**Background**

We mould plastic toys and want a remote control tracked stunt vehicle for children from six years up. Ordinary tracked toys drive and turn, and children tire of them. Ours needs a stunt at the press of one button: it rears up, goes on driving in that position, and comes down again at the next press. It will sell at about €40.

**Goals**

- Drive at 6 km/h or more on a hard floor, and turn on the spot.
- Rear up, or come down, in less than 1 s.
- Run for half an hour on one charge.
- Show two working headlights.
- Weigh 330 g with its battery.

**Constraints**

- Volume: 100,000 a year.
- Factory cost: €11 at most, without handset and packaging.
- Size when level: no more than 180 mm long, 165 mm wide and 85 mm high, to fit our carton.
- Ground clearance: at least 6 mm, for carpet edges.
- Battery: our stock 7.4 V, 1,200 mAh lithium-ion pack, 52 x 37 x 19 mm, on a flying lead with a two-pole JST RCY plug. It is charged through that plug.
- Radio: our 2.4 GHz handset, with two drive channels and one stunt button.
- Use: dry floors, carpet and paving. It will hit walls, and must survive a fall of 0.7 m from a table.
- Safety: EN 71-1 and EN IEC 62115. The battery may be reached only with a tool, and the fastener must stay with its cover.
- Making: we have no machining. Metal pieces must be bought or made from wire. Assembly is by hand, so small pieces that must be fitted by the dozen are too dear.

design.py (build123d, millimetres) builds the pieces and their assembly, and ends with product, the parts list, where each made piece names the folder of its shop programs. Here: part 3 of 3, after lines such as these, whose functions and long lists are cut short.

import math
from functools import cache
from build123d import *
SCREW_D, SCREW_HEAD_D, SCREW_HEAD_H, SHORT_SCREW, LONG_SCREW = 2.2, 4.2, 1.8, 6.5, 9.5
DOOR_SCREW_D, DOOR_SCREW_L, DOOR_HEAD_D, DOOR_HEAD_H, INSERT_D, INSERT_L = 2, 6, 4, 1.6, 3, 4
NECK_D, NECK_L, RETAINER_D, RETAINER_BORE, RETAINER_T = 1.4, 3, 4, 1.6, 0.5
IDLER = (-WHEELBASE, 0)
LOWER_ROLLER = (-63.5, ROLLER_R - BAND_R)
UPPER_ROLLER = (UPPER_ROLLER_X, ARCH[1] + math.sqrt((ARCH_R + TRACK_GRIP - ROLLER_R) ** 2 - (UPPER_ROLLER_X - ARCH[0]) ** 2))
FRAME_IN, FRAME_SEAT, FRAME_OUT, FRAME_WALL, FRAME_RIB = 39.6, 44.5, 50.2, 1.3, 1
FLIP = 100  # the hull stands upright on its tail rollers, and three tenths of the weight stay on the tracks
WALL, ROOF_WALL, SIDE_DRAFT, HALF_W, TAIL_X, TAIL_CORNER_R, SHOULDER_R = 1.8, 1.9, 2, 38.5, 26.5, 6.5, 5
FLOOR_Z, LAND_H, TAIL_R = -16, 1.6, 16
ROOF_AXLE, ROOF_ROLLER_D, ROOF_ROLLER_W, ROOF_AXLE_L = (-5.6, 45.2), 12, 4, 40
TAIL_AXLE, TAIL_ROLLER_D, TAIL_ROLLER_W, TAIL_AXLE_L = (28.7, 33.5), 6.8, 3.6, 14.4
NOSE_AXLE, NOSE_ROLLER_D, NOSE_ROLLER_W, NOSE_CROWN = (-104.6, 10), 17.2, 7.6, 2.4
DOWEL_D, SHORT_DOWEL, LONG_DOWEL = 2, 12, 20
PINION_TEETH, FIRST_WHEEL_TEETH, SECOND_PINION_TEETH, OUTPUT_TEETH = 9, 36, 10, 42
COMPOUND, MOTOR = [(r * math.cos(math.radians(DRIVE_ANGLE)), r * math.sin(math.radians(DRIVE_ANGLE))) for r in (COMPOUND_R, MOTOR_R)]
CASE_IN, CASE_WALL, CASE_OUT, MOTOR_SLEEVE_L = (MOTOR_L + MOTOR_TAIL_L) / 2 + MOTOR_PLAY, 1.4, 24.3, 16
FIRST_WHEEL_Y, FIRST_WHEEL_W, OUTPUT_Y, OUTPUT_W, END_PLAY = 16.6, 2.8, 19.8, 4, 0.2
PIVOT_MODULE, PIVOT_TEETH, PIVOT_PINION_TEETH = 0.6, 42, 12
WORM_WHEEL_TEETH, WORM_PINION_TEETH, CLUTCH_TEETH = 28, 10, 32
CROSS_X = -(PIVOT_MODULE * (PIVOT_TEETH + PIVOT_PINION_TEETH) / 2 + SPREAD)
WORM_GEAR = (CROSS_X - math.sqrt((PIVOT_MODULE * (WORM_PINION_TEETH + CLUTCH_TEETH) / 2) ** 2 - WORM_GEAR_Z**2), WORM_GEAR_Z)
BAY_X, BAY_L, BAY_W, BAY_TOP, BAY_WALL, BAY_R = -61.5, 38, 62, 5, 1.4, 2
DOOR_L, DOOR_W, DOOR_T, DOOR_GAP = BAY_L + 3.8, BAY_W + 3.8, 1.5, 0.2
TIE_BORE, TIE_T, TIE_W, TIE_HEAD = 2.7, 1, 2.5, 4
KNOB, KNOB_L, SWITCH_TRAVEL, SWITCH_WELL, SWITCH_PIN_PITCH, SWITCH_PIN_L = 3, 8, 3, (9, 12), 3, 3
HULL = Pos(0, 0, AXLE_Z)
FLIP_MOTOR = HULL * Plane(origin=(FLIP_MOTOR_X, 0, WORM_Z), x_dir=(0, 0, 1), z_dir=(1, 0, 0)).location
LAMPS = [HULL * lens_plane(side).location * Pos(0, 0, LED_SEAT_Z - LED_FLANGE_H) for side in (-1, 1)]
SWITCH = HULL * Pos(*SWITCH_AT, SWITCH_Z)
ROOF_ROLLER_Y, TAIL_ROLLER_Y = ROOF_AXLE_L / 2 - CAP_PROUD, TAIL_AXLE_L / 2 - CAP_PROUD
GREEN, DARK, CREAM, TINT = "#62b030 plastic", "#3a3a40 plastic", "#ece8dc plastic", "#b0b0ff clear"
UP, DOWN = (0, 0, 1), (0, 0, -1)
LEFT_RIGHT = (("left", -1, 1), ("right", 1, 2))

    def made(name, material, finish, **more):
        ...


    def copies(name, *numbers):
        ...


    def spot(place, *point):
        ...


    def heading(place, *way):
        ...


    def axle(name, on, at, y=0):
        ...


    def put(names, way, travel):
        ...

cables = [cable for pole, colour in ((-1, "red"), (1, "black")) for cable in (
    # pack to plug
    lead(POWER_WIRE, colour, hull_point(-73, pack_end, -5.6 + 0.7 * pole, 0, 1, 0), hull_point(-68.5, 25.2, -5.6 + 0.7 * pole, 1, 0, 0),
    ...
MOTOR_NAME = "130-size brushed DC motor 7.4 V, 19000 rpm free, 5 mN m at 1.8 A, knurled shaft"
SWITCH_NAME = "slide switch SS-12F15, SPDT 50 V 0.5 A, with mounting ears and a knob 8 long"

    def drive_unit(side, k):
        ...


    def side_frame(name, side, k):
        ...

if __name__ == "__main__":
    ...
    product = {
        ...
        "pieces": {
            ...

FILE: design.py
            **made("Compound gear", "PA6", CREAM), **made("Output gear", "acetal (POM)", "white plastic"), **made("Axle rod", "stainless steel 304", "stainless steel"),
            **made("Pivot gear", "PA6", CREAM), **made("Pivot pinion", "acetal (POM)", "white plastic"), **made("Clutch disc", "PA6", CREAM),
            **made("Clutch gear", "acetal (POM)", "white plastic"), **made("Clutch dog", "acetal (POM)", "white plastic"), **made("Clutch spring", "stainless steel 304", "stainless steel"),
            **made("Worm gear", "PA6", CREAM), **made("Worm", "acetal (POM)", "white plastic"), **made("Left worm case", "PA6", CREAM), **made("Right worm case", "PA6", CREAM),
            **made("Receiver board", "FR4", "#1f6b35 plastic"),
            "Motor": {"bought": MOTOR_NAME, "finish": "zinc steel", "material": "steel", "grams": 14.1},
            "Motor rotor": {"bought": MOTOR_NAME, "finish": "steel", "material": "steel", "grams": 0.9},
            "Motor capacitor": {"bought": "ceramic capacitor 100 nF 50 V", "finish": "#d09030 plastic", "material": "ceramic", "grams": 0.1},
            "LED": {"bought": "LED 5", "finish": "#cfd4ff plastic"},
            "Battery": {"bought": "Li-ion pack 2S 7.4 V 1200 mAh, two 18500 cells, with protection board and thermistor", "finish": "blue plastic", "material": "Li-ion", "grams": 65},
            "Battery socket": {"bought": "JST RCY 2-pole keyed wire-to-wire socket 3 A", "finish": "red plastic", "material": "PA6", "grams": 0.35},
            "Battery plug": {"bought": "JST RCY 2-pole keyed wire-to-wire plug 3 A", "finish": "red plastic", "material": "PA6", "grams": 0.25},
            "Lead tie": {"bought": f"cable tie {TIE_W} wide", "finish": "white plastic", "material": "PA6", "grams": 0.06},
            "Switch": {"bought": SWITCH_NAME, "finish": "zinc steel", "material": "steel", "grams": 1.3},
            "Switch knob": {"bought": SWITCH_NAME, "finish": "black plastic", "material": "PA6", "grams": 0.1},
            "Gear pin": {"bought": f"ISO2338 {DOWEL_D}x{SHORT_DOWEL}"},
            "Worm gear pin": {"bought": f"ISO2338 {DOWEL_D}x{LONG_DOWEL}"},
            "Cross shaft": {"bought": f"ISO2338 {DOWEL_D}x{LONG_DOWEL}"},
            "Shell screw": {"bought": f"TAPPING {SCREW_D}x{LONG_SCREW}"},
            "Sprocket screw": {"bought": f"TAPPING {SCREW_D}x{SHORT_SCREW}", "finish": "blackened steel"},
            **{f"{name} screw": {"bought": f"TAPPING {SCREW_D}x{SHORT_SCREW}"} for name in ("Cover", "Drive", "Worm case", "Lug", "Board", "Switch")},
            "Door screw": {"bought": f"captive pan head screw M{DOOR_SCREW_D}x{DOOR_SCREW_L} with a neck, cross recess", "finish": "zinc steel", "material": "steel", "grams": 0.22,
                           "threads": [{"male": True, "d": DOOR_SCREW_D, "pitch": 0.4, "from": [0, 0, -NECK_L], "to": [0, 0, -DOOR_SCREW_L]}]},
            "Screw retainer": {"bought": f"nylon retaining washer for M{DOOR_SCREW_D}", "finish": "white plastic", "material": "PA6", "grams": 0.01, "flexible": True},
            "Door insert": {"bought": f"INSERT M{DOOR_SCREW_D}x{INSERT_L}"},
        },
        "bodies": {
            "left frame": ["Left frame-1", "Pivot gear-1", "Wheel pin-1", *copies("Track", 1, 2)],
            "right frame": ["Right frame-1", "Pivot gear-2", "Wheel pin-2"],
            "hull": ["Lower shell-1", "Upper shell-1", "Battery door-1", "Left window-1", "Right window-1", "Left lens-1", "Right lens-1", "Roof axle-1", "Tail axle-1", "Axle rod-1",
                     "Worm gear pin-1", "Left worm case-1", "Right worm case-1", "Receiver board-1", "Battery-1", "Battery socket-1", "Battery plug-1", "Lead tie-1", "Switch-1",
                     "Door screw-1", "Screw retainer-1", "Door insert-1",
                     *[c for name in ("LED", "Gear case", "Gear cover", "Gear pin", "Drive screw", "Lug screw", "Board screw", "Switch screw") for c in copies(name, 1, 2)],
                     *[c for name in ("Motor", "Motor capacitor", "Worm case screw") for c in copies(name, 1, 2, 3)],
                     *copies("Axle cap", 1, 2, 3, 4), *copies("Shell screw", *range(1, 7)), *copies("Cover screw", *range(1, 7))],
            **{f"{name} {body}": members for name, _, k in LEFT_RIGHT for body, members in {
                "drive": [f"Sprocket-{k}", f"Output gear-{k}", f"Sprocket screw-{k}"], "compound gear": [f"Compound gear-{k}"], "rotor": [f"Motor rotor-{k}", f"Motor pinion-{k}"],
                "idler": [f"Idler-{k}"], "lower roller": [f"Track roller-{k}", f"Wheel pin-{k + 2}"], "upper roller": [f"Track roller-{k + 2}", f"Wheel pin-{k + 4}"],
                "roof roller": [f"Roof roller-{k}"], "tail roller": [f"Tail roller-{k}"]}.items()},
            # under too much torque either pinion slips against the rest, and the frames come into line again at a stop
            "cross shaft": ["Cross shaft-1", *copies("Pivot pinion", 1, 2), *copies("Clutch disc", 1, 2), "Clutch gear-1", "Clutch dog-1", "Clutch spring-1"],
            "worm gear": ["Worm gear-1"], "flip rotor": ["Motor rotor-3", "Worm-1"], "nose roller": ["Nose roller-1", "Nose pin-1"], "switch": ["Switch knob-1"],
        },
        "joins": [
            *[[*pair, "press"] for name, _, k in LEFT_RIGHT for pair in (
                (f"{name.title()} frame-1", f"Pivot gear-{k}"), (f"Wheel pin-{k}", f"{name.title()} frame-1"), (f"Wheel pin-{k + 2}", f"Track roller-{k}"), (f"Wheel pin-{k + 4}", f"Track roller-{k + 2}"),
                (f"Motor pinion-{k}", f"Motor rotor-{k}"), (f"Gear pin-{k}", f"Gear case-{k}"), (f"Gear pin-{k}", f"Gear cover-{k}"),
                (f"Axle cap-{k}", "Roof axle-1"), (f"Axle cap-{k + 2}", "Tail axle-1"), (f"Clutch disc-{k}", f"Pivot pinion-{k}"))],
            ["Cross shaft-1", "Clutch gear-1", "press"], ["Gear case-1", "Gear case-2", "press"], ["Right worm case-1", "Gear case-2", "snap"],
            ["Worm-1", "Motor rotor-3", "press"], ["Nose pin-1", "Nose roller-1", "press"], ["Roof axle-1", "Upper shell-1", "press"], ["Tail axle-1", "Upper shell-1", "press"],
            *[[*pair, "glue"] for name, _, k in LEFT_RIGHT for pair in ((f"{name.title()} window-1", "Upper shell-1"), (f"{name.title()} lens-1", "Upper shell-1"), (f"LED-{k}", f"{name.title()} lens-1"))],
            ["Door insert-1", "Lower shell-1", "press"],  # its knurl is melted into the boss
            ["Battery plug-1", "Battery socket-1", "press"],  # it has a friction latch, and pulls out by hand
            ["Battery socket-1", "Battery door-1", "rests"],
            *[[f"Motor capacitor-{k}", f"Motor-{k}", "solder"] for k in (1, 2, 3)],
        ],
        "joints": [
            {"name": "flip", "type": "hinge", "on": "left frame", "moves": "hull", "at": spot(HULL, 0, -HALF_W, 0), "axis": [0, 1, 0], "range": [0, FLIP]},
            {**axle("right frame", "hull", (0, 0), HALF_W), "range": [0, FLIP]},
            *[joint for name, side, _ in LEFT_RIGHT for joint in (
                axle(f"{name} drive", "hull", (0, 0), side * CASE_OUT),
                axle(f"{name} compound gear", "hull", (-side * COMPOUND[0], COMPOUND[1]), side * OUTPUT_Y),
                axle(f"{name} rotor", "hull", (-side * MOTOR[0], MOTOR[1]), side * CASE_IN),
                axle(f"{name} idler", f"{name} frame", IDLER, side * FRAME_OUT), axle(f"{name} lower roller", f"{name} frame", LOWER_ROLLER, side * FRAME_OUT),
                axle(f"{name} upper roller", f"{name} frame", UPPER_ROLLER, side * FRAME_OUT),
                axle(f"{name} roof roller", "hull", ROOF_AXLE, side * (ROOF_ROLLER_Y - ROOF_ROLLER_W / 2)), axle(f"{name} tail roller", "hull", TAIL_AXLE, side * (TAIL_ROLLER_Y - TAIL_ROLLER_W / 2)))],
            axle("cross shaft", "hull", (CROSS_X, 0)), axle("worm gear", "hull", WORM_GEAR), axle("nose roller", "hull", NOSE_AXLE),
            {"name": "flip rotor", "type": "hinge", "on": "hull", "moves": "flip rotor", "at": spot(FLIP_MOTOR, 0, 0, 0), "axis": [1, 0, 0]},
            {"name": "switch", "type": "slide", "on": "hull", "moves": "switch", "at": spot(SWITCH, SWITCH_TRAVEL / 2, 0, 0), "axis": [-1, 0, 0], "range": [0, SWITCH_TRAVEL],
             "holds_by": ["Switch knob-1", "Switch-1"]},
        ],
        "stops": [{"joint": "flip", "at": end, "between": ["Lower shell-1" if end == 0 else "Upper shell-1", "Left frame-1"]} for end in (0, FLIP)]
        + [{"joint": "switch", "at": end, "between": ["Switch knob-1", "Switch-1"]} for end in (0, SWITCH_TRAVEL)],
        "couples": [
            *[couple for name, _, k in LEFT_RIGHT for couple in (
                {"follows": f"{name} compound gear", "drive": f"{name} drive", "ratio": -OUTPUT_TEETH / SECOND_PINION_TEETH, "between": [f"Compound gear-{k}", f"Output gear-{k}"]},
                {"follows": f"{name} rotor", "drive": f"{name} compound gear", "ratio": -FIRST_WHEEL_TEETH / PINION_TEETH, "between": [f"Motor pinion-{k}", f"Compound gear-{k}"]},
                {"follows": f"{name} idler", "drive": f"{name} drive", "between": [f"Idler-{k}", f"Sprocket-{k}"], "belt": f"Track-{k}"},
                {"follows": f"{name} lower roller", "drive": f"{name} drive", "between": [f"Track roller-{k}", f"Sprocket-{k}"], "belt": f"Track-{k}"},
                {"follows": f"{name} upper roller", "drive": f"{name} drive", "between": [f"Track roller-{k + 2}", f"Sprocket-{k}"], "belt": f"Track-{k}"})],
            {"follows": "cross shaft", "drive": "flip", "ratio": -PIVOT_TEETH / PIVOT_PINION_TEETH, "between": ["Pivot pinion-1", "Pivot gear-1"]},
            {"follows": "right frame", "drive": "cross shaft", "ratio": -PIVOT_PINION_TEETH / PIVOT_TEETH, "between": ["Pivot gear-2", "Pivot pinion-2"]},
            {"follows": "worm gear", "drive": "cross shaft", "ratio": -CLUTCH_TEETH / WORM_PINION_TEETH, "between": ["Worm gear-1", "Clutch gear-1"]},
            {"follows": "flip rotor", "drive": "worm gear", "ratio": WORM_WHEEL_TEETH, "between": ["Worm-1", "Worm gear-1"]},
        ],
        "drives": [
            *[{"joint": f"{name} drive", "by": [f"Motor-{k}", f"Motor rotor-{k}"], "rated": 0.022, "peak": 0.054, "speed": 6600, "brake": False} for name, _, k in LEFT_RIGHT],
            {"joint": "flip", "by": ["Motor-3", "Motor rotor-3"], "rated": 0.12, "peak": 0.24, "speed": 180, "brake": False},  # the worm holds it, and the clutches set the peak
        ],
        "rolls": {"along": [-1, 0, 0], "wheels": [[f"{name} {wheel}", f"{tyre}-{k}"] for name, _, k in LEFT_RIGHT for wheel, tyre in (("drive", "Sprocket"), ("idler", "Idler"))]},
        "cables": cables,
        "order": [
            *drive_unit(-1, 1), *drive_unit(1, 2),
            {"group": "drive", "steps": [{"put": ["@drive unit 1"]}, put("Axle rod-1", (0, 1, 0), 65), put("@drive unit 2", (0, 1, 0), 65)]},
            {"group": "flip motor", "steps": [{"put": ["Motor-3", "Motor rotor-3"]}, put("Motor capacitor-3", (-1, 0, 0), 8), put("Worm-1", (1, 0, 0), 12)]},
            *[{"group": f"{name} half", "steps": [{"put": [f"{name.title()} worm case-1"]}, put(f"Pivot pinion-{k}", (0, side, 0), 10), put(f"Clutch disc-{k}", (0, -side, 0), 12)]}
              for name, side, k in LEFT_RIGHT],
            {"group": "clutch gear", "steps": [{"put": ["Clutch gear-1"]}, put("Cross shaft-1", (0, 1, 0), 20)]},
            # the worm, the gears, the ridges and the jaws are greased as they go in; the case's screws draw the spring together
            {"group": "flip unit", "steps": [
                {"put": ["@right half"]}, put("Clutch dog-1", (0, -1, 0), 15), put("Clutch spring-1", (0, -1, 0), 15),
                put("Worm gear pin-1", (0, -1, 0), 24), put("Worm gear-1", (0, -1, 0), 16), put("@clutch gear", (0, -1, 0), 22), put("@flip motor", (0, -1, 0), 25),
                put("@left half", (0, -1, 0), 25), put(copies("Worm case screw", 1, 2, 3), (0, -1, 0), 18)]},
            {"group": "gearing", "steps": [{"put": ["@drive"]}, put("@flip unit", (-1, 0, 0), 25)]},
            {"group": "nose roller", "steps": [{"put": ["Nose roller-1"]}, put("Nose pin-1", (0, -1, 0), 14)]},
            *[{"group": f"{name} lamp", "steps": [{"put": [f"{name.title()} lens-1"]}, put(f"LED-{k}", heading(LAMPS[k - 1], *DOWN), 12)]} for name, _, k in LEFT_RIGHT],
            {"group": "top", "steps": [
                {"put": ["Upper shell-1"]}, put(["Left window-1", "Right window-1"], UP, 15),
                *[put(f"@{name} lamp", heading(LAMPS[k - 1], *UP), 20) for name, _, k in LEFT_RIGHT],
                put(["Roof axle-1", "Tail axle-1"], (0, -1, 0), 45),
                # each roller's bore and cap seat are greased as it goes on
                *[put([f"{piece}-{k}" for piece in ("Roof roller", "Tail roller")], (0, side, 0), 8) for _, side, k in LEFT_RIGHT],
                *[put(copies("Axle cap", k, k + 2), (0, side, 0), 6) for _, side, k in LEFT_RIGHT]]},
            *[side_frame(*side) for side in LEFT_RIGHT],
            {"group": "connector", "steps": [{"put": ["Battery socket-1"]}, put("Battery plug-1", (1, 0, 0), 10)]},
            {"group": "door", "steps": [{"put": ["Battery door-1"]}, put("Screw retainer-1", UP, 3)]},
            {"put": ["Lower shell-1"]}, put("Door insert-1", DOWN, 10),
            put(["Switch-1", "Switch knob-1"], UP, 35), put(copies("Switch screw", 1, 2), UP, 35),
            put("@gearing", UP, 40), put(copies("Lug screw", 1, 2), UP, 25), put(copies("Drive screw", 1, 2), DOWN, 10),
            put("Lead tie-1", UP, 10), put("Receiver board-1", UP, 25), put(copies("Board screw", 1, 2), UP, 10), put("@nose roller", UP, 15),
            put("@top", UP, 45), put(copies("Shell screw", *range(1, 7)), DOWN, 45),
            # each track is a closed ring that is stretched over its wheels
            *[step for name, side, k in LEFT_RIGHT for step in (
                put(f"@{name} frame", (0, side, 0), 25), put(f"Sprocket-{k}", (0, side, 0), 15), put(f"Sprocket screw-{k}", (0, side, 0), 22), {"put": [f"Track-{k}"], "in_place": "wound"})],
            put("Battery-1", DOWN, 25), put("@connector", DOWN, 10),
            {"put": ["@door"], "turn": {"at": spot(HULL, BAY_X - DOOR_L / 2, 0, FLOOR_Z + WALL), "axis": [0, 1, 0], "angle": 15}, "path": [[3, 0, -0.8], [0, 0, -12]]},
            put("Door screw-1", DOWN, 10),
        ],
        "show": [
            {"light": True, "seconds": 0.5},
            {"move": {"roll": 200}, "seconds": 1.5},
            {"move": {"flip": 55}, "seconds": 1},
            {"move": {"flip": 0}, "seconds": 1},
            {"move": {"roll": 0}, "seconds": 1.5},
        ],
        "spec": {"size": [160, 150, 76], "grams": 330, "volts": 7.4, "run_hours": 0.5},
    }
